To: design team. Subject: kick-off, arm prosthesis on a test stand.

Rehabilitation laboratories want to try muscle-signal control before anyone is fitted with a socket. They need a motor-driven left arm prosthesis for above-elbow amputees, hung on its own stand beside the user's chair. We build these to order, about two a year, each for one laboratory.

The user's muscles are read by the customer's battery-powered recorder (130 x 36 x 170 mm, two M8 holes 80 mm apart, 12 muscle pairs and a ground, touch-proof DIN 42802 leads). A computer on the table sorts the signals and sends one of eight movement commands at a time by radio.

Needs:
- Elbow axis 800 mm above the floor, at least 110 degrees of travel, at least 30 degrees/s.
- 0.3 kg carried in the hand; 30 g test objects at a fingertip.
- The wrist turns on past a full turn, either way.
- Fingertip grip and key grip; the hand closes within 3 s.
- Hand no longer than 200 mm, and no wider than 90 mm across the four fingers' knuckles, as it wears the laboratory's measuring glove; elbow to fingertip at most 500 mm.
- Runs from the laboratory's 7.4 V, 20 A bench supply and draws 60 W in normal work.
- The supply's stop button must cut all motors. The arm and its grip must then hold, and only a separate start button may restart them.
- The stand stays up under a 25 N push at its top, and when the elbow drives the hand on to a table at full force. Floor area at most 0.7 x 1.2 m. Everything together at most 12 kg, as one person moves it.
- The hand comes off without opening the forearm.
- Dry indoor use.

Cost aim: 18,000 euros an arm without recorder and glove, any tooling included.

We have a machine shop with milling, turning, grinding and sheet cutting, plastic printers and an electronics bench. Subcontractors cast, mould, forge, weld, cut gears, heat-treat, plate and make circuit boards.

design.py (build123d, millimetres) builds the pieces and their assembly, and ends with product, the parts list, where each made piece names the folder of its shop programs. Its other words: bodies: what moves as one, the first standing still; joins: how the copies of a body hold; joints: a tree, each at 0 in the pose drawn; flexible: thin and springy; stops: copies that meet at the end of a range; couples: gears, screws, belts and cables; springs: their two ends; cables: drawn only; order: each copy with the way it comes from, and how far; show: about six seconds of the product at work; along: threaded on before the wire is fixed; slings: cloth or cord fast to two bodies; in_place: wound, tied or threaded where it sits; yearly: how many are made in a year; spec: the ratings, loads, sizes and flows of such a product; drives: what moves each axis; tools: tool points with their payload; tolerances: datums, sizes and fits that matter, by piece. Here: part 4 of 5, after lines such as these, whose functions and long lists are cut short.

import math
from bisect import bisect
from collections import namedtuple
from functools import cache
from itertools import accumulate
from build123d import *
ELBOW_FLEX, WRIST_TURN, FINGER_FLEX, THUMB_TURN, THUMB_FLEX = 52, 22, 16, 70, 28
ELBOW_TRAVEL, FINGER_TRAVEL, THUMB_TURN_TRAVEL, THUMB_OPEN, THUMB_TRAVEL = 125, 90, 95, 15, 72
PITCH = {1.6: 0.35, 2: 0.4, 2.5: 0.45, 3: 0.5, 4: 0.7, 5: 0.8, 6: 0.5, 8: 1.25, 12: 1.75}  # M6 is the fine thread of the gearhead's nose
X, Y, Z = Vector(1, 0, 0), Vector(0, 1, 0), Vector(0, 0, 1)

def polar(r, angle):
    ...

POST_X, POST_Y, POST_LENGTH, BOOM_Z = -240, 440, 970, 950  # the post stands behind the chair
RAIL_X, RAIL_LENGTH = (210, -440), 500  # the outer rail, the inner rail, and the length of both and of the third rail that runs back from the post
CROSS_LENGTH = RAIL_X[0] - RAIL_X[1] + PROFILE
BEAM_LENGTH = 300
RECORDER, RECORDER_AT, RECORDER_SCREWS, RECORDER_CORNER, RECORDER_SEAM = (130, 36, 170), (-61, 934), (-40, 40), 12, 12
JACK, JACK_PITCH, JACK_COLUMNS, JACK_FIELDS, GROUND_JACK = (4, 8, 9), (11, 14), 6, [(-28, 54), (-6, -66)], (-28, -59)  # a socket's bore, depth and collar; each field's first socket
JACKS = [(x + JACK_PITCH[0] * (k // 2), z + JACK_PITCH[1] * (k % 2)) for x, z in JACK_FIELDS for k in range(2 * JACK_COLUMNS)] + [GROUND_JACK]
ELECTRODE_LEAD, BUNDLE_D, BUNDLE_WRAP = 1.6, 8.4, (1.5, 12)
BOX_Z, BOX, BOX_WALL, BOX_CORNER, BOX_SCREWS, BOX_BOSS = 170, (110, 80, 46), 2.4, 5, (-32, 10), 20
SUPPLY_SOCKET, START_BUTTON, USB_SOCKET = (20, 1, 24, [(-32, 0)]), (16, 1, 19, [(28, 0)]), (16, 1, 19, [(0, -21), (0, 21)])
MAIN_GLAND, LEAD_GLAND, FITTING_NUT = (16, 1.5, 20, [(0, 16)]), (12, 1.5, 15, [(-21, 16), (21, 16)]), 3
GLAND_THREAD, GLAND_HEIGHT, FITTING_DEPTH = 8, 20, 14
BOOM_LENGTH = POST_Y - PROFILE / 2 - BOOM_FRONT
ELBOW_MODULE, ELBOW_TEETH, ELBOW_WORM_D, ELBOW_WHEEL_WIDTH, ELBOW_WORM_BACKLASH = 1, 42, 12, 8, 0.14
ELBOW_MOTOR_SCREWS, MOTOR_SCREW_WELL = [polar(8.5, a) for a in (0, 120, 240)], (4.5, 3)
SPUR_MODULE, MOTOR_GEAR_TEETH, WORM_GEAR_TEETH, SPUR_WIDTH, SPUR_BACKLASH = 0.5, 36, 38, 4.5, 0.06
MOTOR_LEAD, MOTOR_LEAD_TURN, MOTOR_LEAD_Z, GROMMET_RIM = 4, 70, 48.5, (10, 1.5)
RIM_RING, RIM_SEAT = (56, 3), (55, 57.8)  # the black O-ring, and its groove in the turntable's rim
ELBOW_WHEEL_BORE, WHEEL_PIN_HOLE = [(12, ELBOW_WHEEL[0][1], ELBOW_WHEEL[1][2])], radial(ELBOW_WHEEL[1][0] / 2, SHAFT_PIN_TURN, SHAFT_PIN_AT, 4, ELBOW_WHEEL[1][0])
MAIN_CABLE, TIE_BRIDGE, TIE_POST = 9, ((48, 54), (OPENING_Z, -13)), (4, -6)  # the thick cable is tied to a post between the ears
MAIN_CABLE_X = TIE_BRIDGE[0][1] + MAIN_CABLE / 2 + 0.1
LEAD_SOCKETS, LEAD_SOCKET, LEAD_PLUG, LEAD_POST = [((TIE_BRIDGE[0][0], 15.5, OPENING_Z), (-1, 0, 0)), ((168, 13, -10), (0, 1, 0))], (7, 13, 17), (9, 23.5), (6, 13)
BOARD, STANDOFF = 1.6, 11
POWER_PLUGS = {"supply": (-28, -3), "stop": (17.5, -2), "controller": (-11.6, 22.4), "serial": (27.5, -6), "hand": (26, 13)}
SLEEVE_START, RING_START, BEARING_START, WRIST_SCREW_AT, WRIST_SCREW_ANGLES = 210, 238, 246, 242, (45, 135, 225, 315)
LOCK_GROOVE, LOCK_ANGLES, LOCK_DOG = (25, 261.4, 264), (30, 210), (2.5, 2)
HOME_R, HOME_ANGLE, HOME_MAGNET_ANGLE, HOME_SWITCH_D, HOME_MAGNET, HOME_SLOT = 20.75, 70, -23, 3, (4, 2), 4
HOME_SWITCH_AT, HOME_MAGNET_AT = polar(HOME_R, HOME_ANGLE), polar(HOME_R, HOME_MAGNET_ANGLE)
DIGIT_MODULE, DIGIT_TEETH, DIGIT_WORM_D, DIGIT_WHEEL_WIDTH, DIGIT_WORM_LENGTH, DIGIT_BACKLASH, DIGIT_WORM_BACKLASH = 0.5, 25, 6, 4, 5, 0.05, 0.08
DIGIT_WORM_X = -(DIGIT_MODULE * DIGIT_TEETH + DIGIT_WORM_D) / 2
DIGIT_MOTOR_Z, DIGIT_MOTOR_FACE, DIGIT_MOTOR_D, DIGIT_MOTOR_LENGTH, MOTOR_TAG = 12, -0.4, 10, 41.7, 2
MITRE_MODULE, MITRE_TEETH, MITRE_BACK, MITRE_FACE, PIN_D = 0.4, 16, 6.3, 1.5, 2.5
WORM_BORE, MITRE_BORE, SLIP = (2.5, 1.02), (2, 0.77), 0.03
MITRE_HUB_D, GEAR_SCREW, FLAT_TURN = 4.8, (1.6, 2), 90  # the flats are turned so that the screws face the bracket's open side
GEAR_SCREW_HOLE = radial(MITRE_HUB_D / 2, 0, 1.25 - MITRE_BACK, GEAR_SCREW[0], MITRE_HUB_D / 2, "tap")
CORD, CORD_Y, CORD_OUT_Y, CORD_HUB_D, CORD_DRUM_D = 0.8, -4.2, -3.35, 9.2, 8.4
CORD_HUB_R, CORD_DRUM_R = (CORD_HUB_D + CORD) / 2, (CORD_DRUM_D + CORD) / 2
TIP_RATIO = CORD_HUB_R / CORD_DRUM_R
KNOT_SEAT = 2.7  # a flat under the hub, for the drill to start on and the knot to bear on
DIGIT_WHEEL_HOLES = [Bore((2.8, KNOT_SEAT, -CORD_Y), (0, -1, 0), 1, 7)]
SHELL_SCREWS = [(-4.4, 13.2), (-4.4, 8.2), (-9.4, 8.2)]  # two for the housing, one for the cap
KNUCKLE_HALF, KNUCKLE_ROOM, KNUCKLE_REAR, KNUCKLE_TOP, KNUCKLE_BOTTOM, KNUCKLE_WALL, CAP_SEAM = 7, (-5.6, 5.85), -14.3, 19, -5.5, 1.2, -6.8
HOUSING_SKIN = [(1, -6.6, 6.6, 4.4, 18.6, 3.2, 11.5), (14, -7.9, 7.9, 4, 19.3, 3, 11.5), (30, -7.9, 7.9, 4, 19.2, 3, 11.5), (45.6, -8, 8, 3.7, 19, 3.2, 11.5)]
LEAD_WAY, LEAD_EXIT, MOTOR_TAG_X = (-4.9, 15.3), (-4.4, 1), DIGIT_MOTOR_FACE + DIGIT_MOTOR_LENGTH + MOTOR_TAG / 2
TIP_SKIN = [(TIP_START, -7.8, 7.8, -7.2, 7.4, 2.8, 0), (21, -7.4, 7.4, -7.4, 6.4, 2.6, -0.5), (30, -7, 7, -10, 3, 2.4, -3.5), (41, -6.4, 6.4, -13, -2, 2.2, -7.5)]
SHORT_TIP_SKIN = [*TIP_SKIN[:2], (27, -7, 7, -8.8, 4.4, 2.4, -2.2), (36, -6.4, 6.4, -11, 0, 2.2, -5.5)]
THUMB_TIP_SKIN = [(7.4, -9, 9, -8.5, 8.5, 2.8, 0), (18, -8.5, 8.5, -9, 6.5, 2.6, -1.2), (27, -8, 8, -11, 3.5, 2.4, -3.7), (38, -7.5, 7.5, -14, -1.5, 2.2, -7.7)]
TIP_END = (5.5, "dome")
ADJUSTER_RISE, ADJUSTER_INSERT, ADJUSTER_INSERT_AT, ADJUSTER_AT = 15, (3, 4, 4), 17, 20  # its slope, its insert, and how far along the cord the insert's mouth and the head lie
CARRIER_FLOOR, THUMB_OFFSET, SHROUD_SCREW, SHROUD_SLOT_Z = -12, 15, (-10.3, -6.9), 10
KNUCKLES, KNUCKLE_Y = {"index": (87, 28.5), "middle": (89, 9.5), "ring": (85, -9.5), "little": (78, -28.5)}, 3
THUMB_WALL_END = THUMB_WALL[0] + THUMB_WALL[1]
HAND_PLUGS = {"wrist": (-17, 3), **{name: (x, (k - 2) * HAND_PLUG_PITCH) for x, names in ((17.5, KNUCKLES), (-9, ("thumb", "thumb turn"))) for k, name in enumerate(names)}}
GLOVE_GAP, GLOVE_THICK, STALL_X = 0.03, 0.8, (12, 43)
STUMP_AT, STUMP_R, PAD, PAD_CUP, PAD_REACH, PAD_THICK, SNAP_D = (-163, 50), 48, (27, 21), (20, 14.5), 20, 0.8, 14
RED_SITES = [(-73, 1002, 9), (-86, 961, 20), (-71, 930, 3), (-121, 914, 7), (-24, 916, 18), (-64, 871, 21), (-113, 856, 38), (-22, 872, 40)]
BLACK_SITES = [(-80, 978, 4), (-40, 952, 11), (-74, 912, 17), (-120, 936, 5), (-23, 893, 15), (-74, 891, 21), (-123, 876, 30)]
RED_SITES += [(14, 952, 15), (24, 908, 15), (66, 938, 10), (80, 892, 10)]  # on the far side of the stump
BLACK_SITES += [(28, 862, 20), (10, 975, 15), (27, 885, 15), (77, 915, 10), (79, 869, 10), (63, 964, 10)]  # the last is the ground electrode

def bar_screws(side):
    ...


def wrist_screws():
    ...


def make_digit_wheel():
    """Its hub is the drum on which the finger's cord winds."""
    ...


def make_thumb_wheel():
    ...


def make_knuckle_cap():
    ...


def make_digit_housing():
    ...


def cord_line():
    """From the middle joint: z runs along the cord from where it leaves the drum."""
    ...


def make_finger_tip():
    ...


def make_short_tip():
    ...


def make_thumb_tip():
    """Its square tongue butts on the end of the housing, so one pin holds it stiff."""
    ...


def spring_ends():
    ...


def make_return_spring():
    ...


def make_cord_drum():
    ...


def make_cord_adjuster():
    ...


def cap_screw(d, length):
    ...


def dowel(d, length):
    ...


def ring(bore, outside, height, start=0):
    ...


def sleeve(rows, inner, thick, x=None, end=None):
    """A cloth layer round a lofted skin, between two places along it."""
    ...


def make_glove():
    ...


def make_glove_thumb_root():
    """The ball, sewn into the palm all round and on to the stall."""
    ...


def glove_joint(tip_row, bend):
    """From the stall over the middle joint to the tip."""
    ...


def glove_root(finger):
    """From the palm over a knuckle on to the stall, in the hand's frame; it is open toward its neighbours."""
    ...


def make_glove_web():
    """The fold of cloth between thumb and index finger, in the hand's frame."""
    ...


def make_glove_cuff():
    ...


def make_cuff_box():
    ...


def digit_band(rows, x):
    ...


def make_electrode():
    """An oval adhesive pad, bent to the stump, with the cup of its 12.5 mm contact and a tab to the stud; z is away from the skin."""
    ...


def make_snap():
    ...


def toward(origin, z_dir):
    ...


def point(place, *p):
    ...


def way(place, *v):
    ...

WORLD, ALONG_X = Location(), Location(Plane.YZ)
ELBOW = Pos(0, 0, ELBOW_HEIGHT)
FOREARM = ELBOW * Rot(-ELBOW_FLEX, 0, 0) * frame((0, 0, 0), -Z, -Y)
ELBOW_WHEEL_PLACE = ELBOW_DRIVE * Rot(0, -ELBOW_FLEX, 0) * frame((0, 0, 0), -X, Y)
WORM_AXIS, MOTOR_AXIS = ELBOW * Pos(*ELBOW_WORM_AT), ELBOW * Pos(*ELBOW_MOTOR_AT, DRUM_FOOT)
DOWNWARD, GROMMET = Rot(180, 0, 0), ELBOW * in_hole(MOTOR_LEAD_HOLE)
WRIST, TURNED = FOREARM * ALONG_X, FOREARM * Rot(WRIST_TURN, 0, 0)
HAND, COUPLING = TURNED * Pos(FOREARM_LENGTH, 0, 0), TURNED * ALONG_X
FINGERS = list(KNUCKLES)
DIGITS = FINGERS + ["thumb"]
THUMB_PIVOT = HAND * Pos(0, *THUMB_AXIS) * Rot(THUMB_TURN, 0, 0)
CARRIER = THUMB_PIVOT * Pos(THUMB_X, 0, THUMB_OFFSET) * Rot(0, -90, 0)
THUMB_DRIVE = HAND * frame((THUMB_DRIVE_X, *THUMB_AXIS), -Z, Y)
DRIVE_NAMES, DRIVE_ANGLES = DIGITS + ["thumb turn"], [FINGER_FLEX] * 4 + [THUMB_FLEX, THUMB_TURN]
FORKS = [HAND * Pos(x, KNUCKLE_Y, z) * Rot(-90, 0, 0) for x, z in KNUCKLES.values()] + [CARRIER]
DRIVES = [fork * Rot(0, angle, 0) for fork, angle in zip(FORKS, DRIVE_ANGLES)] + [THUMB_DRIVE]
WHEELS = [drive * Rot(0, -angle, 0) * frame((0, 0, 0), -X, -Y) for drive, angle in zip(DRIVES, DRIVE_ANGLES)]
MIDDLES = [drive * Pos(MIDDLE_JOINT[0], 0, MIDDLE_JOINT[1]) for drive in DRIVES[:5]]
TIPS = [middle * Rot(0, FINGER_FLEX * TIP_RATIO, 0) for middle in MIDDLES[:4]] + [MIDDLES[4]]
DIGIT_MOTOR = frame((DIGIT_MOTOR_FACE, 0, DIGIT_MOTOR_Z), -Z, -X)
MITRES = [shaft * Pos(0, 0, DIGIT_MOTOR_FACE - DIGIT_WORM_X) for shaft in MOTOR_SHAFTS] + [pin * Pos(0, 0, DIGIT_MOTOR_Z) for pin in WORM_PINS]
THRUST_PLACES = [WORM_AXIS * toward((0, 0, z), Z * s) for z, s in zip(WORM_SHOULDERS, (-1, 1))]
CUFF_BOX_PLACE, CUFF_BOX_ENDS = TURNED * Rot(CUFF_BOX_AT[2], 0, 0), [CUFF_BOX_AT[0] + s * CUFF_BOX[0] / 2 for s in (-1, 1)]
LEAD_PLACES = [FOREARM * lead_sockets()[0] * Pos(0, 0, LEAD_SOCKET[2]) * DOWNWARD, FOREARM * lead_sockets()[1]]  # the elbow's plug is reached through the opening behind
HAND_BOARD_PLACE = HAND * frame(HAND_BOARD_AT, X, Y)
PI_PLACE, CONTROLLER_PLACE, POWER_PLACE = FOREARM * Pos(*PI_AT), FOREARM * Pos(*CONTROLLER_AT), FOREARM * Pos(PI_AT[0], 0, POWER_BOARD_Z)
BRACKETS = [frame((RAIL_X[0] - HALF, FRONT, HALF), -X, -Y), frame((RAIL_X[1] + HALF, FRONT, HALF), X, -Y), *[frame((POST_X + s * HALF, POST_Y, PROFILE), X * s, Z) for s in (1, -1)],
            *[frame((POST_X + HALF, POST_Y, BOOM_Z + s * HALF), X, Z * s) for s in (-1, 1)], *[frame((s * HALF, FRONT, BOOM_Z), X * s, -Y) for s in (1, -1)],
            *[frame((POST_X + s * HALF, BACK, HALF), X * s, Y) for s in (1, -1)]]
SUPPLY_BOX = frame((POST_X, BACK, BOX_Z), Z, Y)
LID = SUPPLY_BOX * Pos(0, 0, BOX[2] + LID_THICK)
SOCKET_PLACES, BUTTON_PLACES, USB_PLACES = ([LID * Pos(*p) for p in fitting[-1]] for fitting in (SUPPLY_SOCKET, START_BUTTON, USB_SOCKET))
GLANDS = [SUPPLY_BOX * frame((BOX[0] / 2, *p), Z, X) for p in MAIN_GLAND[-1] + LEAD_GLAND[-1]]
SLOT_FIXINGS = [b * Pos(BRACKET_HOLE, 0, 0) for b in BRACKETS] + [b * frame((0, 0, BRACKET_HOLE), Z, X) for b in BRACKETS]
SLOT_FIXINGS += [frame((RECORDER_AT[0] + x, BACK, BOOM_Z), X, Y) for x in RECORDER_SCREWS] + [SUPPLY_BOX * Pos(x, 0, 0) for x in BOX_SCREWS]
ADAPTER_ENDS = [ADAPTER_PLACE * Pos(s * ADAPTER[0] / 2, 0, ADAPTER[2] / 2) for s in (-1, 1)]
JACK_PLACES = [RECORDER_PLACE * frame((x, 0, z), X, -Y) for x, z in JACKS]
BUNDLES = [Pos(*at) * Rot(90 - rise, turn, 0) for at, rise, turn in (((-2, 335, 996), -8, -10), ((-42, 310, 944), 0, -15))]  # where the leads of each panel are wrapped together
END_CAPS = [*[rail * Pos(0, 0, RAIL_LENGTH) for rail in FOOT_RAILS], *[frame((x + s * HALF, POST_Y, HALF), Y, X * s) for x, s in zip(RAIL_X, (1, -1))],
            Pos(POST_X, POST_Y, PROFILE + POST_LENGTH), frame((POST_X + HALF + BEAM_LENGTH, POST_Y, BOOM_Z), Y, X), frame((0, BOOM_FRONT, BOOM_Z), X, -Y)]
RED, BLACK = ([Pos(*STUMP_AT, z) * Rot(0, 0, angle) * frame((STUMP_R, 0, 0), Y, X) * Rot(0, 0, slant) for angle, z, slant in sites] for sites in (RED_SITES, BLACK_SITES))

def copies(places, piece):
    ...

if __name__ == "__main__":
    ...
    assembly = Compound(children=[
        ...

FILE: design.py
        *copies(WHEELS[:5], make_digit_wheel()),  # Digit wheel
        WHEELS[5] * make_thumb_wheel(),  # Thumb wheel-1
        *copies([f * toward((0, -9, 0), Y) for f in FORKS], dowel(3, 18)),  # Spindle
        *copies(DRIVES[:5], make_digit_housing()),  # Digit housing
        *copies(DRIVES[:5], make_knuckle_cap()),  # Knuckle cap
        *copies([d * toward((x, KNUCKLE_HALF, z), Y) for x, z in SHELL_SCREWS for d in DRIVES[:5]], cap_screw(1.6, 3)),  # Housing screw
        *copies(TIPS[:2], make_finger_tip()),  # Finger tip
        *copies(TIPS[2:4], make_short_tip()),  # Short tip
        TIPS[4] * make_thumb_tip(),  # Thumb tip-1
        *copies([m * toward((0, -7, 0), Y) for m in MIDDLES], dowel(PIN_D, 14)),  # Finger pin
        *copies([t * toward((0, 0, 0), Y) for t in TIPS[:4]], make_cord_drum()),  # Cord drum
        *copies([t * cord_line() * Pos(0, 0, ADJUSTER_INSERT_AT) for t in TIPS[:4]], ring(*ADJUSTER_INSERT, -ADJUSTER_INSERT[2])),  # Adjuster insert
        *copies([t * cord_line() * Pos(0, 0, ADJUSTER_AT) for t in TIPS[:4]], make_cord_adjuster()),  # Cord adjuster
        *copies(MIDDLES[:4], make_return_spring()),  # Return spring
        HAND * make_glove(),  # Glove-1
        HAND * make_glove_thumb_root(),  # Glove thumb root-1
        HAND * make_glove_web(),  # Glove web-1
        COUPLING * make_glove_cuff(),  # Glove cuff-1
        CUFF_BOX_PLACE * make_cuff_box(),  # Cuff box-1
        *copies(DRIVES[:5], sleeve(HOUSING_SKIN, GLOVE_GAP, GLOVE_THICK, STALL_X)),  # Glove stall
        *copies(TIPS[:2], sleeve(TIP_SKIN, GLOVE_GAP, GLOVE_THICK, end=TIP_END)),  # Glove tip
        *copies(TIPS[2:4], sleeve(SHORT_TIP_SKIN, GLOVE_GAP, GLOVE_THICK, end=TIP_END)),  # Glove short tip
        TIPS[4] * sleeve(THUMB_TIP_SKIN, GLOVE_GAP, GLOVE_THICK, end=TIP_END),  # Glove thumb tip-1
        *copies(DRIVES[:4], glove_joint(TIP_SKIN[0], FINGER_FLEX * TIP_RATIO)),  # Glove joint
        DRIVES[4] * glove_joint(THUMB_TIP_SKIN[0], 0),  # Glove thumb joint-1
        HAND * glove_root("index"),  # Glove index root-1
        HAND * glove_root("middle"),  # Glove middle root-1
        HAND * glove_root("ring"),  # Glove ring root-1
        HAND * glove_root("little"),  # Glove little root-1
        *copies([DRIVES[0], DRIVES[4]], digit_band(HOUSING_SKIN, 36)),  # Stall band
        DRIVES[1] * digit_band(HOUSING_SKIN, 40),  # Middle band-1
        *copies(TIPS[:2], digit_band(TIP_SKIN, 15)),  # Finger band
        DRIVES[4] * digit_band(HOUSING_SKIN, 27),  # Thumb root band-1
        TIPS[4] * digit_band(THUMB_TIP_SKIN, 8),  # Thumb band-1
        *copies(RED + BLACK, make_electrode()),  # Electrode
        *copies(RED, make_snap()),  # Red snap
        *copies(BLACK, make_snap()),  # Black snap
    ])


# Product

def made(folder, material, finish=None):
    return {"folder": folder, "material": material, "finish": finish or material}


def bought(name, finish=None, material=None, grams=None, *threads):
    words = {"bought": name, "finish": finish, "material": material, "grams": grams, "threads": list(threads)}
    return {k: v for k, v in words.items() if v}


def thread(male, d, start, end, pitch=None):
    return {"male": male, "d": d, "pitch": pitch or PITCH[d], "from": list(start), "to": list(end)}


def each(piece, *numbers):
    """Copies by their numbers; one number n alone stands for 1 to n."""
    return [f"{piece}-{k}" for k in (range(1, numbers[0] + 1) if len(numbers) == 1 else numbers)]


def one(*pieces, k=1):
    return [f"{piece}-{k}" for piece in pieces]


def put(names, place=WORLD, direction=None, travel=30):
    names = [names] if isinstance(names, str) else names
    return {"put": names, "from": way(place, *direction), "travel": travel} if direction else {"put": names}


def hinge(name, on, place, axis, at=(0, 0, 0), **more):
    return {"name": name, "type": "hinge", "on": on, "moves": name, "at": point(place, *at), "axis": way(place, *axis), **more}


def cable(d, finish, *runs):
    """runs: (body, its frame, point, point, ...). Three more numbers after a point give its direction; else it heads between its neighbours."""
    stops = [(name, Vector(point(place, *p[:3])), p[3:] and way(place, *p[3:])) for name, place, *points in runs for p in points]
    legs = [(b[1] - a[1]).normalized() for a, b in zip(stops, stops[1:])]
    ways = [(before + after).normalized() for before, after in zip(legs[:1] + legs, legs + legs[-1:])]
    return {"d": d, "finish": finish, "through": [[name, list(p), given or [round(v, 4) for v in w]] for (name, p, given), w in zip(stops, ways)]}


TIP_COPIES = ["Finger tip-1", "Finger tip-2", "Short tip-1", "Short tip-2", "Thumb tip-1"]
TIP_STALLS = ["Glove tip-1", "Glove tip-2", "Glove short tip-1", "Glove short tip-2", "Glove thumb tip-1"]
JOINT_CLOTHS, ROOT_CLOTHS = each("Glove joint", 4) + ["Glove thumb joint-1"], [f"Glove {name} root-1" for name in FINGERS]
STALL_BANDS, TIP_BANDS = {0: ["Stall band-1"], 1: ["Middle band-1"], 4: ["Stall band-2", "Thumb root band-1"]}, {0: ["Finger band-1"], 1: ["Finger band-2"], 4: ["Thumb band-1"]}
DRIVE_BODIES = DIGITS + ["wrist"]
NAVY, GLOVE_CLOTH, ALUMINIUM, WHITE = "#34365a plastic", "#383a60 fabric", "aluminium 6061-T6", "#f1f1ec plastic"
ELBOW_MOTOR = "22 mm DC motor 7.2 V 14 W with 21:1 gearhead and encoder"
DIGIT_GEARMOTOR = "10 mm DC motor 4.5 V 1.5 W with 64:1 gearhead, its shaft with flat and pilot"
ROTATOR = "electric wrist rotator 7.2 V 5 W, motor with encoder and planetary gearbox, 13.5 rpm"
COAXIAL, MEASURING_GLOVE = "coaxial rotary plug and socket, 4 poles 6 A", "measuring glove, left, 5 V 0.5 W"
LEAD_CONNECTOR = "Micro-Fit 3.0 in-line plug and socket, 8 poles 5 A, keyed and latched"
BRACKET_COPIES, WHEEL_COPIES = each("Worm bracket", 5) + ["Thumb bracket-1"], each("Digit wheel", 5) + ["Thumb wheel-1"]
SNAP_COPIES = each("Red snap", len(RED)) + each("Black snap", len(BLACK))


def drive_steps(k):
    """One of the six like drives, built on its bracket."""
    d, n = DRIVES[k], k + 1
    return [put(BRACKET_COPIES[k]), put(f"Mitre gear-{n}", d, -Y, 15), put(one("Digit gearmotor", "Digit motor shaft", k=n), d, X, 15), put(f"Gear screw-{n}", MITRES[k], X, 8), put(f"Mitre gear-{n + 6}", d, -X, 15),
            put(f"Digit worm-{n}", d, -X, 15), put(f"Worm pin-{n}", d, -Z, 20), put(f"Gear screw-{n + 6}", MITRES[k + 6], X, 8), put(WHEEL_COPIES[k], d, X, 55)]


def digit_steps(k):
    d, n, tip = DRIVES[k], k + 1, TIPS[k]
    steps = [*drive_steps(k), put(f"Digit housing-{n}", d, X, 55), put(f"Knuckle cap-{n}", d, -X, 15), put(each("Housing screw", n, n + 5, n + 10), d, Y, 8),
             put(f"Knuckle block-{n}" if k < 4 else "Thumb carrier-1", FORKS[k], -Z, 20), put(f"Spindle-{n}", d, -Y, 22)]
    if k < 4:
        fitted = [put(TIP_COPIES[k]), *(put(c, tip * cord_line(), Z, 25) for c in one("Adjuster insert", "Cord adjuster", k=n)), put(f"Return spring-{n}", tip, -X, 25), put(f"Cord drum-{n}", tip, -Y, 15)]
        steps += [{"group": f"{DIGITS[k]} tip", "steps": fitted}, put(f"@{DIGITS[k]} tip", d, X, 25), put(f"Finger pin-{n}", d, Y, 18)]
    else:
        steps += [put(TIP_COPIES[k], tip, X, 20), put("Finger pin-5", d, Y, 18), put("Thumb shroud-1", CARRIER, Z, 45), put("Hand screw-3", CARRIER, Y, 12), put("Hand screw-4", CARRIER, -Y, 12)]
    return {"group": DIGITS[k], "steps": steps}


def fixing_steps(*brackets):
    return [step for n in brackets for step in (put(f"Angle bracket-{n}", BRACKETS[n - 1], (1, 0, 1), 50), *(put(f"Stand screw-{m}", SLOT_FIXINGS[m - 1], Z, 45) for m in (n, n + len(BRACKETS))))]


def electrode_lead(k, snap, site):
    """From a snap round the stump, in a hanging loop to its bundle, and out of that to the plug in socket k."""
    (angle, z, slant), lower = site, k >= 2 * JACK_COLUMNS
    n, z = k - 2 * JACK_COLUMNS * lower, z + polar(30, slant)[1]
    round_stump = [(STUMP_AT[0] + x, STUMP_AT[1] + y, z) for x, y in (polar(STUMP_R + 10 + 2 * (k % 3), a) for a in range(angle + 50, 5, 35))]
    sag = (25, 150, 60, 110, 40, 85, 130)[k % 7] if lower else 40 + 14 * (k * 3 % 7)
    x, y = -120 + 7 * (k * 5 % 6) - max(angle, 0) / 2, 105 + 6 * (k % 5) + max(angle, 0) / 2
    loop = [(x, y, z - 0.55 * sag), (-104 + 7 * (k * 2 % 7), y + 45, z - sag), (-84 + 8 * (k * 3 % 5), 225 + 5 * (k % 4), (z - sag + 940) / 2)]
    over_boom = [] if lower else [(-44 - 2 * (k % 6), 268 + 3 * (k % 4), 982 + 3 * (k * 5 % 7))]
    u, v = polar(3.2, 180 - 36 * n) if n < 10 else polar(1.2, 120 * n)
    return cable(ELECTRODE_LEAD, "#c9c8c2 plastic", ("stand", snap, (12, 0, 3), (17, 0, 3), (24, 0, 4)), ("stand", WORLD, *round_stump, *loop, *over_boom),
                 ("stand", BUNDLES[lower], *((u, v, w, 0, 0, -1) for w in (BUNDLE_WRAP[1], 0))), ("stand", JACK_PLACES[k], (0, 5 + 3 * (k * 3 % 5), 62), (0, 0, 30, 0, 0, -1)))


def through_gland(k):
    return "stand", GLANDS[k], *((0, 0, z, 0, 0, 1) for z in (-GLAND_THREAD - 2, GLAND_HEIGHT))


def fitting_back(place):
    return "stand", place, (0, 0, -FITTING_DEPTH, 0, 0, -1)


def tendon(k):
    """From its knot under the wheel's hub, over the hub, along the housing, once round the drum and through the adjuster to its knot there."""
    hole, turn = -DIGIT_WHEEL_HOLES[0].at[0], 360 + ADJUSTER_RISE
    hub = [(hole, CORD_Y, z, 0, 0, 1) for z in (-KNOT_SEAT - 0.5, 3)] + [(x, CORD_Y, z, z / CORD_HUB_R, 0, -x / CORD_HUB_R) for x, z in (polar(CORD_HUB_R, a) for a in (115, 95))]
    drum = [(x, CORD_Y + (CORD_OUT_Y - CORD_Y) * a / turn, z, -z / CORD_DRUM_R, 0, x / CORD_DRUM_R) for a in range(0, 271, 45) for x, z in [polar(CORD_DRUM_R, a - 90)]]
    return cable(CORD, "white fibre cord", ("wrist", FORKS[k], *hub), (FINGERS[k], DRIVES[k], (0, CORD_Y, CORD_HUB_R, 1, 0, 0)), (FINGERS[k], MIDDLES[k], *drum),
                 (FINGERS[k] + " middle", TIPS[k] * cord_line(), *((0, 0, z, 0, 0, 1) for z in (0, ADJUSTER_AT + 2))))


def digit_lead(k):
    """Twin lead from the motor's tags, along the housing, out through the cap and by a slack loop to the hand board."""
    name, u, v = DIGITS[k], *HAND_PLUGS[DIGITS[k]]
    inside = (name, DRIVES[k], (MOTOR_TAG_X, -2.5, DIGIT_MOTOR_Z), (MOTOR_TAG_X + 0.5, -3.7, 14.3), *((x, *LEAD_WAY) for x in (40, 33, 25, 17, 9, 3, -1)), (-7, -4.9, 12), (-8, -4.8, 5), (-11.5, *LEAD_EXIT), (-15.5, *LEAD_EXIT))
    x, z = KNUCKLES.get(name, (0, 0))
    across = [("wrist", HAND, (x - 21, 11, z + 4 - 2 * (k == 0) + 2.5 * (k == 3)), (57, 15 + k, z / 2 - 6)), ("wrist", HAND_BOARD_PLACE, (8, v, 21), (4, v, 15), (10, v, 11))]
    if name == "thumb":
        across = [("thumb turn", CARRIER, *((x, y, SHROUD_SLOT_Z) for x, y in ((-19, -3.5), (-25, 1), (-30, 5)))), ("wrist", HAND, (24, 18, 14), (23, 21, 7), (21, 16, 1))]
    return cable(1, "red plastic", inside, *across, ("wrist", HAND_BOARD_PLACE, (u, v, 11), (u, v, BOARD + 4)))


def lead_plug(k, side, *heights):
    return "elbow", LEAD_PLACES[k], *((LEAD_SOCKET[0] / 2, side, h) for h in heights)


def elbow_lead():
    """Motor and encoder cores in one sheath: out of the tower, and in a loop behind the elbow, with slack for the whole travel, to its plug."""
    return (("stand", GROMMET, (0, 0, -6), (0, 0, 0), (0, 0, 6, 0, 0, 1)), ("stand", ELBOW, (19, 66, 34), (17, 77, -8), (15, 61, -54), (15, 20, -74)), lead_plug(0, 0, LEAD_PLUG[1] + 12, LEAD_PLUG[1]))


def terminal(y):
    return 23, y, 7


def header(y):
    return -19.5, y, BOARD + 8.5


def plug_of(name, *heights):
    return [(*POWER_PLUGS[name], BOARD + h) for h in heights]


product = {
    "name": "Myoelectric arm prosthesis on its test stand",
    "yearly": 2,
    "pieces": {
        **{name: made(name.lower().replace(" ", "_"), "aluminium 6063-T6", "aluminium") for name in ("Cross rail", "Foot rail", "Post", "Beam", "Boom")},
        **{name: made(name.lower().replace(" ", "_"), ALUMINIUM, "aluminium") for name in ("Hanger", "Hanger plate", "Box lid", "Drum", "Worm cap", "Gear pan", "Pivot spacer", "Pivot cap", "Bar", "Strap sleeve", "Wrist ring")},
        **{name: made(name.lower().replace(" ", "_"), "aluminium 7075-T6", "aluminium") for name in ("Turntable", "Strap", "Collar", "Chassis", "Knuckle block", "Thumb carrier")},
        **{name: made(name.lower().replace(" ", "_"), "steel C45", "steel") for name in ("Elbow shaft", "Motor gear")},
        **{name: made(name.lower().replace(" ", "_"), "case-hardening steel 16MnCr5", "steel") for name in ("Elbow worm", "Digit worm")},
        **{name: made(name.lower().replace(" ", "_"), "alloy steel 42CrMo4", "steel") for name in ("Thumb shaft", "Worm pin")},
        **{name: made(name.lower().replace(" ", "_"), "phosphor bronze", "bronze") for name in ("Elbow wheel", "Worm gear", "Worm bracket", "Thumb bracket", "Digit wheel", "Thumb wheel", "Cord drum")},
        **{name: made(name.lower().replace(" ", "_"), "ABS", WHITE) for name in ("Lower shell", "Cover", "Wrist section")},
        **{name: made(name.lower().replace(" ", "_"), "PA12", NAVY) for name in ("Palm fairing", "Back fairing", "Thumb shroud", "Digit housing", "Knuckle cap", "Finger tip", "Short tip", "Thumb tip")},
        **{name: made(name.lower().replace(" ", "_"), "stainless steel 303", "stainless steel") for name in ("Wrist hub", "Cord adjuster")},
        "Supply box": made("supply_box", "ABS", "black plastic"),
        "Wrist sleeve": made("wrist_sleeve", "acetal (POM)", "black plastic"),
        "Friction washer": made("friction_washer", "phenolic laminate", "#5a3a22 plastic"),
        "Return spring": made("return_spring", "spring steel", "steel"),
        "Power board": made("power_board", "FR4", "green plastic"),
        "Hand board": made("hand_board", "FR4", "green plastic"),
        "Angle bracket": bought("angle bracket 40 x 40 for slot 8 profile", "aluminium", "aluminium A380", 42),
        "Slot nut": bought("slot nut M8 for slot 8", "zinc steel", "steel", 10, thread(False, 8, (0, 0, -2), (0, 0, -10))),
        "End cap": bought("end cap 40 x 40 with ribbed peg", "black plastic", "PA6", 5),
        "Recorder": bought("EMG recorder, 12 bipolar channels and patient ground, 24 bit, 1 kHz, own battery, isolated USB port", "#1c4fb0 plastic", "ABS", 500),
        "Electrode plug": bought("touch-proof plug DIN 42802 of a shielded electrode lead", "#8d9096 plastic", "PVC", 1),
        "Bundle wrap": bought("hook-and-loop cable wrap 12 mm", "#1c1d22 fabric", "fabric", 0.5),
        "Glove adapter": bought("USB adapter of the measuring glove, 5 V 0.1 W", "#14161f plastic", "ABS", 25),
        "USB plug": bought("moulded USB type A plug of the adapter's lead", "white plastic", "PVC", 5),
        "Adapter tie": bought("cable tie 3.6 x 250", "white plastic", "PA6", 1),
        **{name: bought(words, finish, material, grams, thread(True, d, (0, 0, 0), (0, 0, -GLAND_THREAD), pitch)) for name, (d, pitch, *_), words, finish, material, grams in (
            ("Supply socket", SUPPLY_SOCKET, "keyed panel socket M20, 5 poles 25 A", "black plastic", "PA6", 18), ("Start button", START_BUTTON, "piezo push button M16, normally open, 24 V 1 A", "aluminium", "aluminium", 9),
            ("USB socket", USB_SOCKET, "USB type A panel socket M16", "black plastic", "PA6", 7), ("Main gland", MAIN_GLAND, "cable gland M16 x 1.5, for 5 to 10 mm", "black plastic", "PA6", 6),
            ("Lead gland", LEAD_GLAND, "cable gland M12 x 1.5, for 3 to 6.5 mm", "black plastic", "PA6", 4))},
        **{name: bought(f"flat lock nut M{d} x {pitch}", "black plastic", "PA6", grams, thread(False, d, (0, 0, 0), (0, 0, FITTING_NUT), pitch)) for name, (d, pitch, *_), grams in (
            ("Socket nut", SUPPLY_SOCKET, 0.7), ("Panel nut", USB_SOCKET, 0.4), ("Main gland nut", MAIN_GLAND, 0.5), ("Lead gland nut", LEAD_GLAND, 0.3))},
        "Disc spring": bought("disc spring DIN 2093 25 x 12.2 x 1.5", "blackened steel", "spring steel", 4.4),
        "Rim ring": bought(f"ORING {RIM_RING[0]}x{RIM_RING[1]}", "black rubber"),
        "Worm shim": bought("shim ring DIN 988 6 x 12 x 0.3, picked from a set of 0.1 to 0.5", "steel", "spring steel", 0.2),
        "Elbow gearmotor": bought(ELBOW_MOTOR, "blackened steel", "steel", 128, *(thread(False, 2, (*p, 0), (*p, -5.5)) for p in ELBOW_MOTOR_SCREWS)),
        "Elbow motor shaft": bought(ELBOW_MOTOR, "steel", "steel", 2),
        "Digit gearmotor": bought(DIGIT_GEARMOTOR, "steel", "steel", 17, thread(True, 6, (0, 0, 0), (0, 0, 2.3))),
        "Digit motor shaft": bought(DIGIT_GEARMOTOR, "steel", "steel", 0.3),
        "Mitre gear": bought("mitre gear, module 0.4, 16 teeth, 16MnCr5 case-hardened to 60 HRC, 2 mm D-bore, hub tapped M1.6", "steel", "hardened steel", 0.5,
                             thread(False, GEAR_SCREW[0], GEAR_SCREW_HOLE.at, (MITRE_BORE[1], 0, GEAR_SCREW_HOLE.at[2]))),
        "Worm bush": bought("wrapped bush ISO 3547, PTFE-lined, 6 x 8 x 6", "steel", "steel", 1),
        "Grommet": bought("sleeved grommet for a 4 mm lead and a 6.5 mm hole", "white plastic", "rubber", 0.3),
        "Grease plug": bought("ISO7380 M3x5", "blackened steel"),
        "Thumb bush": bought("wrapped bush ISO 3547, PTFE-lined, 5 x 7 x 5", "steel", "steel", 0.7),
        **{name: bought(f"slotted spring pin ISO 8752, {size}", "blackened steel", "spring steel", grams) for name, size, grams in (
            ("Wheel pin", "4 x 20", 1.2), ("Wheel stop", "5 x 12", 1.2), ("Carrier pin", "1.5 x 18", 0.16), ("Thumb wheel pin", "1.5 x 8", 0.07))},
        "Spindle": bought("hardened dowel pin ISO 8734 A, 3 m6 x 18", "steel", "hardened steel", 1),
        "Finger pin": bought("pin 2.5 x 14, knurled at one end", "steel", "stainless steel", 0.5),
        "Cable tie": bought("cable tie 3.6 x 100", "black plastic", "PA6", 0.4),
        "Socket tie": bought("cable tie 2.5 x 100", "black plastic", "PA6", 0.25),
        **{name: bought(LEAD_CONNECTOR, "black plastic", "PA6", 1.5) for name in ("Lead socket", "Lead plug")},
        "Strap screw": bought("slotted countersunk screw ISO 2009, M5 x 8", "stainless steel", "stainless steel", 1.5, thread(True, 5, (0, 0, -2.7), (0, 0, -8))),
        "Stand screw": bought("ISO7380 M8x16", "zinc steel"),
        "Hanger screw": bought("ISO7380 M8x20", "zinc steel"),
        "Plate screw": bought("ISO7380 M8x12", "zinc steel"),
        "Rotator": bought(ROTATOR, "dark grey paint", "aluminium", 88),
        "Rotator output": bought(ROTATOR, "steel", "aluminium", 12),
        "Coaxial plug": bought(COAXIAL, "black plastic", "PA6", 5),
        "Coaxial socket": bought(COAXIAL, "black plastic", "PA6", 3),
        "Circlip": bought("circlip DIN 471 25 x 1.2", "blackened steel", "spring steel", 1.9) | {"flexible": True},
        "Ball plunger": bought("spring ball plunger M5 x 12, 33 N, with locking patch", "steel", "steel", 1.2, thread(True, 5, (0, 0, 0), (0, 0, 12))),
        "Lock screw": bought("dog point set screw ISO 4028, M4 x 12, with locking patch", "blackened steel", "steel", 0.8, thread(True, 4, (0, 0, LOCK_DOG[1]), (0, 0, 12))),
        "Home switch": bought("Hall switch 5 V, barrel 3 x 17, with lead", "stainless steel", "stainless steel", 0.6),
        "Computer": bought("Raspberry Pi 3 single-board computer with Wi-Fi, 5 V 4 W", "#2f8a4a plastic", "FR4", 42),
        "Motor controller": bought("RoboClaw motor controller board, 2 x 7.5 A, 15 A peak, 6 to 34 V", "#c0281e plastic", "FR4", 18),
        "Standoff": bought("hexagon standoff M2.5 x 11, male-female", "brass", "brass", 1.4, thread(True, 2.5, (0, 0, 0), (0, 0, -5.5)), thread(False, 2.5, (0, 0, STANDOFF), (0, 0, STANDOFF - 7))),
        "Band": bought("hook-and-loop strap 33 mm", "#1c1d22 fabric", "fabric", 9),
        "Glove": bought(MEASURING_GLOVE, GLOVE_CLOTH, "fabric", 14),
        "Glove thumb root": bought(MEASURING_GLOVE, GLOVE_CLOTH, "fabric", 2),
        "Glove web": bought(MEASURING_GLOVE, "#23242e fabric", "fabric", 1),
        "Glove cuff": bought(MEASURING_GLOVE, "#15161a fabric", "fabric", 18),
        "Cuff box": bought(MEASURING_GLOVE, "black plastic", "ABS", 28),

        **{name: bought(MEASURING_GLOVE, GLOVE_CLOTH, "fabric", 1) for name in ("Glove stall", "Glove tip", "Glove short tip", "Glove thumb tip")},
        **{name: bought(MEASURING_GLOVE, GLOVE_CLOTH, "fabric", 0.4) for name in ("Glove joint", "Glove thumb joint")},
        **{f"Glove {name} root": bought(MEASURING_GLOVE, GLOVE_CLOTH, "fabric", 0.7) for name in FINGERS},
        **{name: bought("elastic band 2 mm", "#d9d7a0 rubber", "rubber", 0.1) for name in ("Stall band", "Middle band", "Finger band", "Thumb root band", "Thumb band")},
        "Electrode": bought("adhesive Ag/AgCl snap electrode, 12.5 mm contact", "#3f9be8 plastic", "foam", 0.8),
        "Red snap": bought("snap of a shielded electrode lead", "red plastic", "PVC", 1),
        "Black snap": bought("snap of a shielded electrode lead", "black plastic", "PVC", 1),
        **{f"Elbow bearing {part}": bought("flanged ball bearing F6800, 10 x 19 x 5", "steel", "steel", grams) for part, grams in (("inner", 2), ("outer", 4))},
        **{f"Thrust bearing {part}": bought("thrust ball bearing F6-12M, 6 x 12 x 4.5", "steel", "steel", grams) for part, grams in (("inner", 1.4), ("outer", 0.8))},
        **{f"{name} bearing {part}": bought(f"BEARING {size}") for name, size in (("Foot", 685), ("Wrist", 6805)) for part in ("inner", "outer")},
        # Machine screws in the arm are set with removable thread-locker, which the joins leave out
        **{name: bought(size) for name, size in {
            "Home magnet": "MAGNET 4x2", "Pan screw": "ISO4762 M3x20", "Cheek stop": "ISO2338 5x12", "Plate pin": "ISO2338 3x10", "Lock nut": "ISO7040 M12", "Turntable screw": "ISO10642 M5x16",
            "Worm cap screw": "ISO4762 M3x12", "Worm cap dowel": "ISO2338 2.5x14", "Motor screw": "ISO4762 M2x8", "Pivot screw": "ISO10642 M5x12",
            "Shell screw": "ISO10642 M3x8", "Wrist screw": "ISO10642 M3x10", "Cover insert": "INSERT M3x4", "Cover screw": "ISO4762 M3x8", "Controller screw": "TAPPING 2.2x6.5",
            "Post insert": "INSERT M2.5x4", "Board screw": "ISO7045 M2.5x6", "Rotator screw": "ISO4762 M2x6", "Collar screw": "ISO4762 M3x12", "Fairing screw": "TAPPING 2.9x13", "Lid screw": "TAPPING 2.9x9.5",
            "Fairing wrist screw": "ISO7045 M2.5x8", "Hand screw": "ISO4762 M2x5", "Digit screw": "ISO10642 M3x8", "Digit dowel": "ISO2338 2x6", "Thumb drive screw": "ISO4762 M1.6x6",
            "Gear screw": "ISO4026 M1.6x2", "Adjuster insert": "INSERT M3x4", "Thumb stop": "ISO2338 2.5x8", "Housing screw": "ISO4762 M1.6x3"}.items()},
    },
    "bodies": {
        "stand": ["Post-1"],
        "elbow worm": one("Elbow worm", "Worm gear", "Foot bearing inner") + each("Thrust bearing inner", 2),
        "elbow motor": one("Elbow motor shaft", "Motor gear"),
        "elbow": one("Elbow wheel", "Elbow shaft", "Wheel pin", "Lower shell", "Cover", "Wrist section", "Band", "Cable tie", "Motor controller", "Computer", "Power board", "Wrist sleeve", "Wrist ring", "Rotator", "Coaxial plug", "Wrist bearing outer", "Home switch")
        + [c for name, n in {"Elbow bearing inner": 2, "Pivot spacer": 2, "Strap": 2, "Pivot cap": 2, "Pivot screw": 2, "Strap screw": 4, "Bar": 3, "Wheel stop": 2, "Shell screw": 6, "Wrist screw": 4, "Cover insert": 2, "Cover screw": 2,
                             "Controller screw": 4, "Post insert": 4, "Standoff": 4, "Board screw": 4, "Rotator screw": 4, "Strap sleeve": 4, "Lead socket": 2, "Lead plug": 2, "Socket tie": 2}.items() for c in each(name, n)],
        "wrist": one("Wrist hub", "Wrist bearing inner", "Rotator output", "Circlip", "Collar", "Coaxial socket", "Chassis", "Palm fairing", "Back fairing", "Hand board", "Thumb bush", "Thumb stop", "Thumb bracket", "Home magnet", "Glove", "Glove web", "Glove cuff", "Cuff box")
        + [c for name, n in {"Ball plunger": 3, "Lock screw": 2, "Collar screw": 4, "Fairing screw": 2, "Fairing wrist screw": 2, "Hand screw": 2, "Knuckle block": 4, "Digit screw": 4, "Digit dowel": 4, "Thumb drive screw": 3,
                             "Digit wheel": 4, "Spindle": 4}.items() for c in each(name, n)] + ["Digit gearmotor-6", *ROOT_CLOTHS],
        "thumb turn": one("Thumb carrier", "Thumb shroud", "Thumb shaft", "Thumb wheel", "Carrier pin", "Thumb wheel pin", "Glove thumb root") + ["Spindle-5", "Digit wheel-5", "Hand screw-3", "Hand screw-4"],
        **{name: one("Digit housing", "Worm bracket", "Digit gearmotor", "Knuckle cap", "Housing screw", "Finger pin", "Glove stall", k=k + 1) + [*each("Housing screw", k + 6, k + 11), *STALL_BANDS.get(k, [])]
           + ([f"Return spring-{k + 1}"] if k < 4 else [TIP_COPIES[k], TIP_STALLS[k], JOINT_CLOTHS[k], *TIP_BANDS[k]]) for k, name in enumerate(DIGITS)},
        **{f"{name} middle": [TIP_COPIES[k], TIP_STALLS[k], JOINT_CLOTHS[k], *one("Cord drum", "Adjuster insert", "Cord adjuster", k=k + 1), *TIP_BANDS.get(k, [])] for k, name in enumerate(FINGERS)},
        **{f"{name} worm": one("Digit worm", "Worm pin", k=k + 1) + one("Mitre gear", "Gear screw", k=k + 7) for k, name in enumerate(DRIVE_NAMES)},
        **{f"{name} motor": one("Digit motor shaft", "Mitre gear", "Gear screw", k=k + 1) for k, name in enumerate(DRIVE_NAMES)},
    },
    "joins": [[a, b, "press"] for a, b in [
        *zip(each("End cap", 8), [*each("Foot rail", 3), "Cross rail-1", "Cross rail-1", "Post-1", "Beam-1", "Boom-1"]),
        *((c, "Drum-1") for c in one("Worm bush", "Grommet") + each("Worm cap dowel", 2)), *((c, "Elbow worm-1") for c in one("Foot bearing inner") + each("Thrust bearing inner", 2)),
        *((c, "Recorder-1") for c in each("Electrode plug", len(JACKS))), ("USB plug-1", "Glove adapter-1"), ("Plate pin-1", "Hanger-1"),
        ("Worm gear-1", "Elbow worm-1"), ("Wheel pin-1", "Elbow wheel-1"), ("Wheel pin-1", "Elbow shaft-1"),
        ("Cheek stop-1", "Drum-1"), *((c, "Elbow wheel-1") for c in each("Wheel stop", 2)),
        *((c, "Drum-1") for c in each("Elbow bearing outer", 2)), *((c, "Elbow shaft-1") for c in each("Elbow bearing inner", 2)),
        *((c, "Cover-1") for c in each("Cover insert", 2)), *((c, "Lower shell-1") for c in each("Post insert", 4)),
        ("Wrist bearing outer-1", "Wrist ring-1"), ("Wrist bearing inner-1", "Wrist hub-1"), ("Coaxial plug-1", "Rotator-1"), ("Coaxial socket-1", "Collar-1"),
        *((c, "Chassis-1") for c in one("Thumb bush", "Thumb stop") + each("Digit dowel", 4)),
        *((pin, c) for pin, hub in (("Carrier pin-1", "Thumb carrier-1"), ("Thumb wheel pin-1", "Thumb wheel-1")) for c in (hub, "Thumb shaft-1")),
        *zip(each("Spindle", 5), each("Knuckle block", 4) + ["Thumb carrier-1"]), *zip(each("Finger pin", 5), each("Digit housing", 5)),
        *zip(each("Cord drum", 4) + each("Adjuster insert", 4), 2 * TIP_COPIES[:4])]]
    + [[a, b, "snap"] for a, b in [*((c, "Wrist hub-1") for c in each("Ball plunger", 3)), *zip(each("Electrode", len(SNAP_COPIES)), SNAP_COPIES), *zip(each("Lead plug", 2), each("Lead socket", 2))]]
    # Retaining compound on the motor gear, whose flat carries the torque; epoxy on the rest
    + [[a, b, "glue"] for a, b in [("Motor gear-1", "Elbow motor shaft-1"), ("Home switch-1", "Wrist ring-1"), ("Home magnet-1", "Collar-1"), *((c, "Lower shell-1") for c in each("Strap sleeve", 4))]]
    + [[tie, c, "tie"] for tie, socket in zip(each("Socket tie", 2), each("Lead socket", 2)) for c in (socket, "Lower shell-1")]
    + [["Glove-1", "Glove cuff-1", "sew"], *([c, other, "sew"] for c in one("Glove thumb root", "Glove web") for other in ("Glove-1", "Glove stall-5")), ["Cable tie-1", "Lower shell-1", "tie"], ["Adapter tie-1", "Boom-1", "tie"], ["Adapter tie-1", "Glove adapter-1", "tie"]]
    + [[c, other, "sew"] for k, c in enumerate(ROOT_CLOTHS) for other in ("Glove-1", f"Glove stall-{k + 1}")]
    + [[c, other, "sew"] for k, c in enumerate(JOINT_CLOTHS) for other in (f"Glove stall-{k + 1}", TIP_STALLS[k])]
    + [["Band-1", "Lower shell-1", "tie"]]  # it closes by hook and loop, and the bands on the digits hold by their stretch
    + [[band, stall, "tie"] for k in STALL_BANDS for bands, stall in ((STALL_BANDS[k], f"Glove stall-{k + 1}"), (TIP_BANDS[k], TIP_STALLS[k])) for band in bands],
    "joints": [
        hinge("elbow", "stand", ELBOW, -X, range=[-ELBOW_FLEX, ELBOW_TRAVEL - ELBOW_FLEX]),
        hinge("elbow worm", "stand", WORM_AXIS, Z),
        hinge("elbow motor", "stand", MOTOR_AXIS, Z),
        # The wrist turns without end: the hand's supply and bus pass through the coaxial plug. While the measuring glove is plugged in, the controller winds each turn back
        hinge("wrist", "elbow", FOREARM, X, (BEARING_START + 3.5, 0, 0)),
        hinge("thumb turn", "wrist", THUMB_PIVOT, X, (THUMB_WALL_END - 3, 0, 0), range=[-THUMB_TURN, THUMB_TURN_TRAVEL - THUMB_TURN]),
        hinge("thumb", "thumb turn", CARRIER, Y, range=[THUMB_OPEN - THUMB_FLEX, THUMB_OPEN + THUMB_TRAVEL - THUMB_FLEX]),
        *[hinge(name, "wrist", fork, Y, range=[-FINGER_FLEX, FINGER_TRAVEL - FINGER_FLEX]) for name, fork in zip(FINGERS, FORKS)],
        *[hinge(f"{name} middle", name, middle, Y) for name, middle in zip(FINGERS, MIDDLES)],
        *[hinge(f"{name} worm", on, d, Z, (DIGIT_WORM_X, 0, 0)) for name, on, d in zip(DRIVE_NAMES, DRIVE_BODIES, DRIVES)],
        *[hinge(f"{name} motor", on, d * DIGIT_MOTOR, Z) for name, on, d in zip(DRIVE_NAMES, DRIVE_BODIES, DRIVES)],
    ],
    "stops": [
        {"joint": "thumb", "at": THUMB_OPEN - THUMB_FLEX, "between": ["Worm bracket-5", "Thumb carrier-1"]},
        *[{"joint": "thumb turn", "at": end - THUMB_TURN, "between": ["Thumb carrier-1", "Thumb stop-1"]} for end in (0, THUMB_TURN_TRAVEL)],
    ],
    "couples": [
        {"follows": "elbow worm", "drive": "elbow", "ratio": ELBOW_TEETH, "between": ["Elbow worm-1", "Elbow wheel-1"]},
        {"follows": "elbow motor", "drive": "elbow worm", "ratio": -WORM_GEAR_TEETH / MOTOR_GEAR_TEETH, "between": ["Motor gear-1", "Worm gear-1"]},
        *[{"follows": f"{name} worm", "drive": name, "ratio": DIGIT_TEETH, "between": [f"Digit worm-{k + 1}", WHEEL_COPIES[k]]} for k, name in enumerate(DRIVE_NAMES)],
        *[{"follows": f"{name} motor", "drive": f"{name} worm", "ratio": -1, "between": each("Mitre gear", k + 1, k + 7)} for k, name in enumerate(DRIVE_NAMES)],
        *[{"follows": f"{name} middle", "drive": name, "ratio": TIP_RATIO, "cable": True} for name in FINGERS],
    ],
    "slings": [*([c, "wrist", "thumb"] for c in one("Glove thumb root", "Glove web")), *([c, "wrist", name] for c, name in zip(ROOT_CLOTHS, FINGERS)), *([c, name, f"{name} middle"] for c, name in zip(JOINT_CLOTHS, FINGERS))],
    "springs": [{"copy": f"Return spring-{k + 1}", "from": [name, point(MIDDLES[k], *spring_ends()[0])], "to": [f"{name} middle", point(MIDDLES[k], *spring_ends()[1])]} for k, name in enumerate(FINGERS)],
    # Elbow: 14 mNm x 21 x 38/36 x 42 at 32% gives 4.2 Nm, and 10 Nm at 6 A. Digits: 1.5 mNm x 1600 at 20% gives 0.49 Nm, and twice that at stall. All worms lock themselves.
    # The digits' speed is the set one, 2.6 s a stroke. They have no encoders: each stops when its current rises.
    "drives": [
        {"joint": "elbow", "by": one("Elbow gearmotor", "Elbow motor shaft"), "rated": 4.2, "peak": 10, "speed": 77},
        {"joint": "wrist", "by": one("Rotator", "Rotator output"), "rated": 0.7, "peak": 1.4, "speed": 81},
        *[{"joint": name, "by": one("Digit gearmotor", "Digit motor shaft", k=k + 1), "rated": 0.49, "peak": 0.98, "speed": 35} for k, name in enumerate(DRIVE_NAMES)],
    ],
    "tools": [{"on": "Chassis-1", "at": point(HAND, 80, -45, 10), "payload_kg": 0.3}, {"on": "Finger tip-2", "at": point(TIPS[1], TIP_SKIN[-1][0], 0, TIP_SKIN[-1][-1]), "payload_kg": 0.03}],
    # Rails. The bench supply (7.4 V, 20 A), its latching, normally closed stop button and the computer that sorts the muscle signals stand on a table; all plug into the supply box.
    #   7.4 V in, 12.5 A at most: five-core cable (two cores of 2.5 mm2, three for start and stop), tied fast in the forearm, power board. No two of the board's plugs are alike.
    #   A 16 A relay feeds both motor rails and holds itself on through the stop button; once dropped it waits for the start button. The computer senses it, and an 8 V suppressor takes the braking energy.
    #   7.4 V motors, 8 A fuse: motor controller. Its terminals feed the elbow motor (limited to 6 A, on doubled poles) and the rotator (limited to 0.7 A); its header takes both encoders, the home switch and the serial line.
    #     These leads are screwed to it on the bench, and end in the two lead sockets.
    #   7.4 V hand, 5 A fuse, 6 A plugs: four-core link with the two-wire bus, coaxial plug, hand board; six MOSFET bridges pulse the gearmotors at 60% (0.9 A each: 5.4 A peak, 4.2 A rms).
    #   7.4 V logic, 2 A fuse, ahead of the relay: the motor controller's logic, which so keeps its counts, the relay's coil, and the converter for the computer (5 V 2 A, through its header).
    #   5 V 0.1 A from one USB socket: adapter, glove.
    # Signals: 24 electrodes and a ground electrode, recorder (on its own battery), isolated USB lead, the other USB socket, the computer on the table, and its commands by Wi-Fi to the computer in the forearm.
    # The plugs on the boards, and the coupler between the glove's two leads, are not drawn
    "cables": [
        cable(MAIN_CABLE, "black rubber", through_gland(0),
              ("stand", WORLD, (POST_X, 478, 700), (POST_X + 12, 495, 940), (-125, 512, 1026), (-35, 518, 1031), (28, 460, 1004), (55, 310, 935), (92, 150, 780), (92, 60, 660), (48, 10, 622)),
              ("elbow", FOREARM, (57, 8, -85), *((MAIN_CABLE_X, 0, z, 0, 0, 1) for z in (-35, -4)))),
        cable(4, "black rubber", fitting_back(SOCKET_PLACES[0]), ("stand", SUPPLY_BOX, (-12, 0, 15), (BOX[0] / 2 - GLAND_THREAD - 2, 0, 14))),
        cable(3, "black rubber", fitting_back(BUTTON_PLACES[0]), ("stand", GLANDS[0], (2, 0, -GLAND_THREAD - 2, 0, 0, 1))),
        cable(4, "black rubber", ("elbow", FOREARM, (MAIN_CABLE_X, -2, -4), (61, -2, 12), (72, -2, 25)), ("elbow", POWER_PLACE, (-36, -2, 22), *plug_of("supply", 15))),
        cable(3, "black rubber", ("elbow", FOREARM, (MAIN_CABLE_X, 2, -4), (61, 4, 10), (74, 9, 21)), ("elbow", POWER_PLACE, (-35, 11, 20), (-16, 7, 21.5), (5, 1, 21), (14.5, -1.5, 17), *plug_of("stop", 9))),
        cable(MOTOR_LEAD, "black plastic", *elbow_lead()),
        cable(3, "black plastic", lead_plug(0, -3, 0, -2), ("elbow", FOREARM, (52, 12.5, 7), (60, 12, -3), (63, 11, -15), (74, 8, -21), (88, 1, -19), (100, -12, -16), (125, -13, -16), (150, -13, -17), (161, -6, -19), (153, 1, -22)),
              ("elbow", CONTROLLER_PLACE, terminal(1))),
        cable(2, "grey plastic", lead_plug(0, 3, 0, -2), ("elbow", FOREARM, (52, 18, 6), (59, 17.5, -3), (63, 16, -15), (74, 13, -19)), ("elbow", CONTROLLER_PLACE, (-30, 10, 15), header(9))),
        cable(3, "red plastic", ("elbow", POWER_PLACE, *plug_of("controller", 8), (2, 19, 18), (20, 5, 21), (37, -3, 12), (45, -3, -4), (44, -5, -15)), ("elbow", CONTROLLER_PLACE, (34, -7, 8), terminal(-7))),
        cable(2, "#7040a0 plastic", ("elbow", POWER_PLACE, *plug_of("serial", 8), (31, -8, 15), (37, -10, 8), (38, -10, -8)), ("elbow", CONTROLLER_PLACE, (30, -9, 17), (5, -8, 17), (-14, -8, 17), header(-9))),
        cable(2, "red plastic", ("elbow", CONTROLLER_PLACE, terminal(9), (32, 11, 8), (40, 15, 9)), lead_plug(1, 3, -4, 0)),
        cable(2, "grey plastic", ("elbow", CONTROLLER_PLACE, header(0), (-14, 2, 17), (5, 11, 17), (28, 14, 15), (41, 17.5, 11)), lead_plug(1, -3, -5, 0)),
        cable(2, "red plastic", ("elbow", FOREARM, (182, 3, 7), (177, 4, 10), (172, 7, 18), (167, 12, 21)), lead_plug(1, 3, LEAD_PLUG[1] + 3, LEAD_PLUG[1])),
        cable(1.6, "grey plastic", ("elbow", FOREARM, (182, 7, 5), (178, 8, 8), (176, 11, 16)), lead_plug(1, -2, LEAD_PLUG[1] + 3, LEAD_PLUG[1])),
        cable(1.6, "grey plastic", ("elbow", WRIST, *((*HOME_SWITCH_AT, z) for z in (RING_START, 230, 222, 214, 208)), (*polar(HOME_R - 1, HOME_ANGLE - 8), 195), (13, 18, 180)), lead_plug(1, -4.5, LEAD_PLUG[1] + 3, LEAD_PLUG[1])),
        cable(3, "grey plastic", ("elbow", POWER_PLACE, *plug_of("hand", 9), (32, 8, 17)), ("elbow", FOREARM, (163, 1, 15), (173, -2, 5), (182, -2, 3))),
        cable(3, "grey plastic", ("wrist", HAND, (0, 0, 0), (6, 2, -1), (10, 10, -7)), ("wrist", HAND_BOARD_PLACE, (*HAND_PLUGS["wrist"], BOARD + 7))),
        *[digit_lead(k) for k in range(5)],
        cable(1, "red plastic", ("wrist", THUMB_DRIVE, (MOTOR_TAG_X, 2.5, DIGIT_MOTOR_Z), (MOTOR_TAG_X + 0.5, 7, 14)), ("wrist", HAND, (44, 14, -18), (28, 11, -3)), ("wrist", HAND_BOARD_PLACE, (*HAND_PLUGS["thumb turn"], BOARD + 4))),
        *[tendon(k) for k in range(4)],
        cable(4, "grey plastic", fitting_back(USB_PLACES[0]), through_gland(1), ("stand", WORLD, (POST_X - 14, 470, 650), (POST_X - 6, 468, 800), (-175, 478, 880), (RECORDER_AT[0] - RECORDER[0] / 2, 482, 890, 1, 0, 0))),
        cable(4, "#c9c8c2 plastic", fitting_back(USB_PLACES[1]), through_gland(2), ("stand", WORLD, (POST_X + 16, 484, 700), (-190, 492, 900), (-155, 462, 978), (-145, 400, 972), (-125, 270, 950), (-98, 208, 966)),
              ("stand", ADAPTER_ENDS[0], (-29, 0, 0, 1, 0, 0))),
        cable(4, "black rubber", ("stand", ADAPTER_ENDS[1], (10, 0, 0, 1, 0, 0)), ("stand", WORLD, (54, 188, 964), (56, 140, 895), (48, 80, 828), (44, 30, 790))),
        cable(3.5, "#7fd0f0 plastic", ("stand", WORLD, (44, 30, 790), (44, 0, 775)), ("elbow", FOREARM, (50, 50, 5), (105, 76, 0), (128, 72, -8), (143, 56, -24), (140, 50, -44), (124, 58, -46), (120, 68, -28), (138, 64, -10), (165, 55, -10)),
              ("wrist", CUFF_BOX_PLACE, (192, 45, 0), (CUFF_BOX_ENDS[0] - 16, 43, 0, 1, 0, 0))),
        cable(6.5, "#7fd0f0 plastic", ("wrist", CUFF_BOX_PLACE, (CUFF_BOX_ENDS[0] - 16, 43, 0), (CUFF_BOX_ENDS[0], 43, 0))),
        cable(1.6, "black plastic", ("wrist", CUFF_BOX_PLACE, (CUFF_BOX_ENDS[1], 46, -10), (271, 52, -10), (282, 54, -8), (287, 46, -6), (284, 37, -4), (280, 30.5, -2))),
        *[electrode_lead(min(2 * k + pole, len(JACKS) - 1), *lead) for pole, leads in enumerate((zip(RED, RED_SITES), zip(BLACK, BLACK_SITES))) for k, lead in enumerate(leads)],
    ],
    "order": [
        put("Cross rail-1"), put(each("Slot nut", 1, 2, 3, 4, 9, 10), WORLD, X, CROSS_LENGTH),
        put(each("Foot rail", 2), WORLD, -Y), put(each("Slot nut", 11, 12), WORLD, -Y, RAIL_LENGTH), *fixing_steps(1, 2),
        put("Foot rail-3", WORLD, Y), put(each("Slot nut", 19, 20), WORLD, Y, RAIL_LENGTH), *fixing_steps(9, 10),
        put("Post-1", WORLD, Z), put(each("Slot nut", 13, 14, 15, 16, 23, 24), WORLD, Z, POST_LENGTH), *fixing_steps(3, 4),
        put("Beam-1", WORLD, X), put(each("Slot nut", 5, 6, 7, 8, 21, 22), WORLD, X, BEAM_LENGTH), *fixing_steps(5, 6),
        put("Boom-1", WORLD, -Y), put(each("Slot nut", 17, 18, 25, 26), WORLD, -Y, BOOM_LENGTH), *fixing_steps(7, 8),
        *[put(f"End cap-{k + 1}", place, Z, 15) for k, place in enumerate(END_CAPS)],
        put(one("Recorder", "Supply box"), WORLD, Y), put(each("Stand screw", 21, 22, 23, 24), WORLD, Y, 60),
        put(["Main gland-1", *each("Lead gland", 2)], WORLD, Z, 15), put(["Main gland nut-1", *each("Lead gland nut", 2)], WORLD, -Z, 10),
        {"group": "panel", "steps": [put("Box lid-1"), put(one("Supply socket", "Start button") + each("USB socket", 2), LID, Z, 20), put(["Socket nut-1", *each("Panel nut", 3)], LID, -Z, 20)]},
        put("@panel", LID, Z), put(each("Lid screw", 4), LID, Z, 15),
        put("Glove adapter-1", WORLD, Z), {"put": ["Adapter tie-1"], "in_place": "tied"}, put("USB plug-1", WORLD, -X, 15),
        put("Hanger-1", WORLD, -Z), put(each("Hanger screw", 2), WORLD, -Z), *[put(c, WORLD, -Y, 20) for c in one("Plate pin", "Hanger plate", "Plate screw")],
        {"group": "elbow unit", "steps": [
            put("Drum-1"), put(each("Worm cap dowel", 2), WORLD, -Z, 10), put("Worm bush-1", WORLD, -Z, 40),
            # The gearing is built on its cap, with the worm's head on the press's anvil, and goes into the housing as one
            {"group": "gearing", "steps": [
                put("Elbow worm-1"), *(put(one("Thrust bearing inner", "Thrust bearing outer", k=k + 1), place, Z, 25) for k, place in enumerate(THRUST_PLACES)),
                *(put(c, WORLD, -Z, 20) for c in ("Worm shim-1", "Worm cap-1", one("Foot bearing inner", "Foot bearing outer"), "Worm gear-1")),
                put(one("Elbow gearmotor", "Elbow motor shaft"), WORLD, Z, 40), put(each("Motor screw", 3), WORLD, -Z, 12), put("Motor gear-1", WORLD, -Z, 10),
                {"group": "wheel", "steps": [put("Elbow wheel-1"), put(each("Wheel stop", 2), WORLD, -X, 15)]}, {"put": ["@wheel"], "path": [[0, -2.3, 0.6], [0, 0, 80]]}]},
            put("@gearing", WORLD, -Z, 80), put(each("Worm cap screw", 2), WORLD, -Z, 15), put("Grommet-1", GROMMET, Z, 10),
            put("Elbow shaft-1", WORLD, X, 70), put("Wheel pin-1", ELBOW_WHEEL_PLACE, -Vector(WHEEL_PIN_HOLE.along), 40), put("Cheek stop-1", WORLD, -X, 20),
            *[step for k, s in ((1, 1), (2, -1)) for step in (put(one("Elbow bearing inner", "Elbow bearing outer", k=k), WORLD, X * s), *(put(c, WORLD, X * s, 15) for c in one("Pivot spacer", "Strap", "Pivot cap", "Pivot screw", k=k)))],
            put("Gear pan-1", WORLD, -Z, 15), put(each("Pan screw", 3), WORLD, -Z, 25), put("Grease plug-1", WORLD, -Y, 10),
            {"group": "plate", "steps": [put("Turntable-1"), put("Rim ring-1", WORLD, -Z, 15)]}, put("@plate", WORLD, Z), put(each("Turntable screw", 2), WORLD, Z), put("Friction washer-1", WORLD, Z)]},
        put("@elbow unit", WORLD, -Z), put("Disc spring-1", WORLD, Z, 20), put("Lock nut-1", WORLD, Z, 16),
        {"group": "wrist unit", "steps": [
            put("Wrist ring-1"), put(one("Wrist bearing inner", "Wrist bearing outer"), FOREARM, -X), put("Wrist hub-1", FOREARM, X), put("Circlip-1", FOREARM, -X, 15), put("Home switch-1", FOREARM, -X, 20),
            {"group": "rotator", "steps": [put(one("Rotator", "Rotator output")), put("Coaxial plug-1", FOREARM, X, 35)]}, put("@rotator", FOREARM, -X, 35), put(each("Rotator screw", 4), FOREARM, -X, 10),
            put("Wrist sleeve-1", FOREARM, -X, 75), put("Wrist section-1", FOREARM, -X, 80), *[put(f"Wrist screw-{k + 1}", FOREARM * p, Z, 12) for k, p in enumerate(wrist_screws())]]},
        {"group": "forearm", "steps": [
            put("Lower shell-1"), put(each("Post insert", 4), FOREARM, Z, 8), put(each("Strap sleeve", 1, 2), FOREARM, Y, 8), put(each("Strap sleeve", 3, 4), FOREARM, -Y, 8),
            *[step for k, p in enumerate(bar_screws(-1)) for step in (put(f"Bar-{k + 1}", FOREARM * p, -Z, 5), put(f"Shell screw-{k + 1}", FOREARM * p, Z, 12))],
            put("Motor controller-1", FOREARM, Z, 50), put(each("Controller screw", 4), FOREARM, Z, 10), put(each("Lead socket", 2), FOREARM, Z), {"put": each("Socket tie", 2), "in_place": "tied"},
            put("Computer-1", FOREARM, Z), put(each("Standoff", 4), FOREARM, Z), put("Power board-1", FOREARM, Z), put(each("Board screw", 4), FOREARM, Z, 10),
            put("@wrist unit", FOREARM, X, 40), *[put(f"Shell screw-{k + 4}", FOREARM * p, Z, 12) for k, p in enumerate(bar_screws(1))], put("Lead plug-2", FOREARM, Z, 20)]},
        put("@forearm", FOREARM, X, 90), put(each("Strap screw", 1, 2), FOREARM, Y, 12), put(each("Strap screw", 3, 4), FOREARM, -Y, 12), put("Lead plug-1", FOREARM, -Z, 20), {"put": ["Cable tie-1"], "in_place": "tied"},
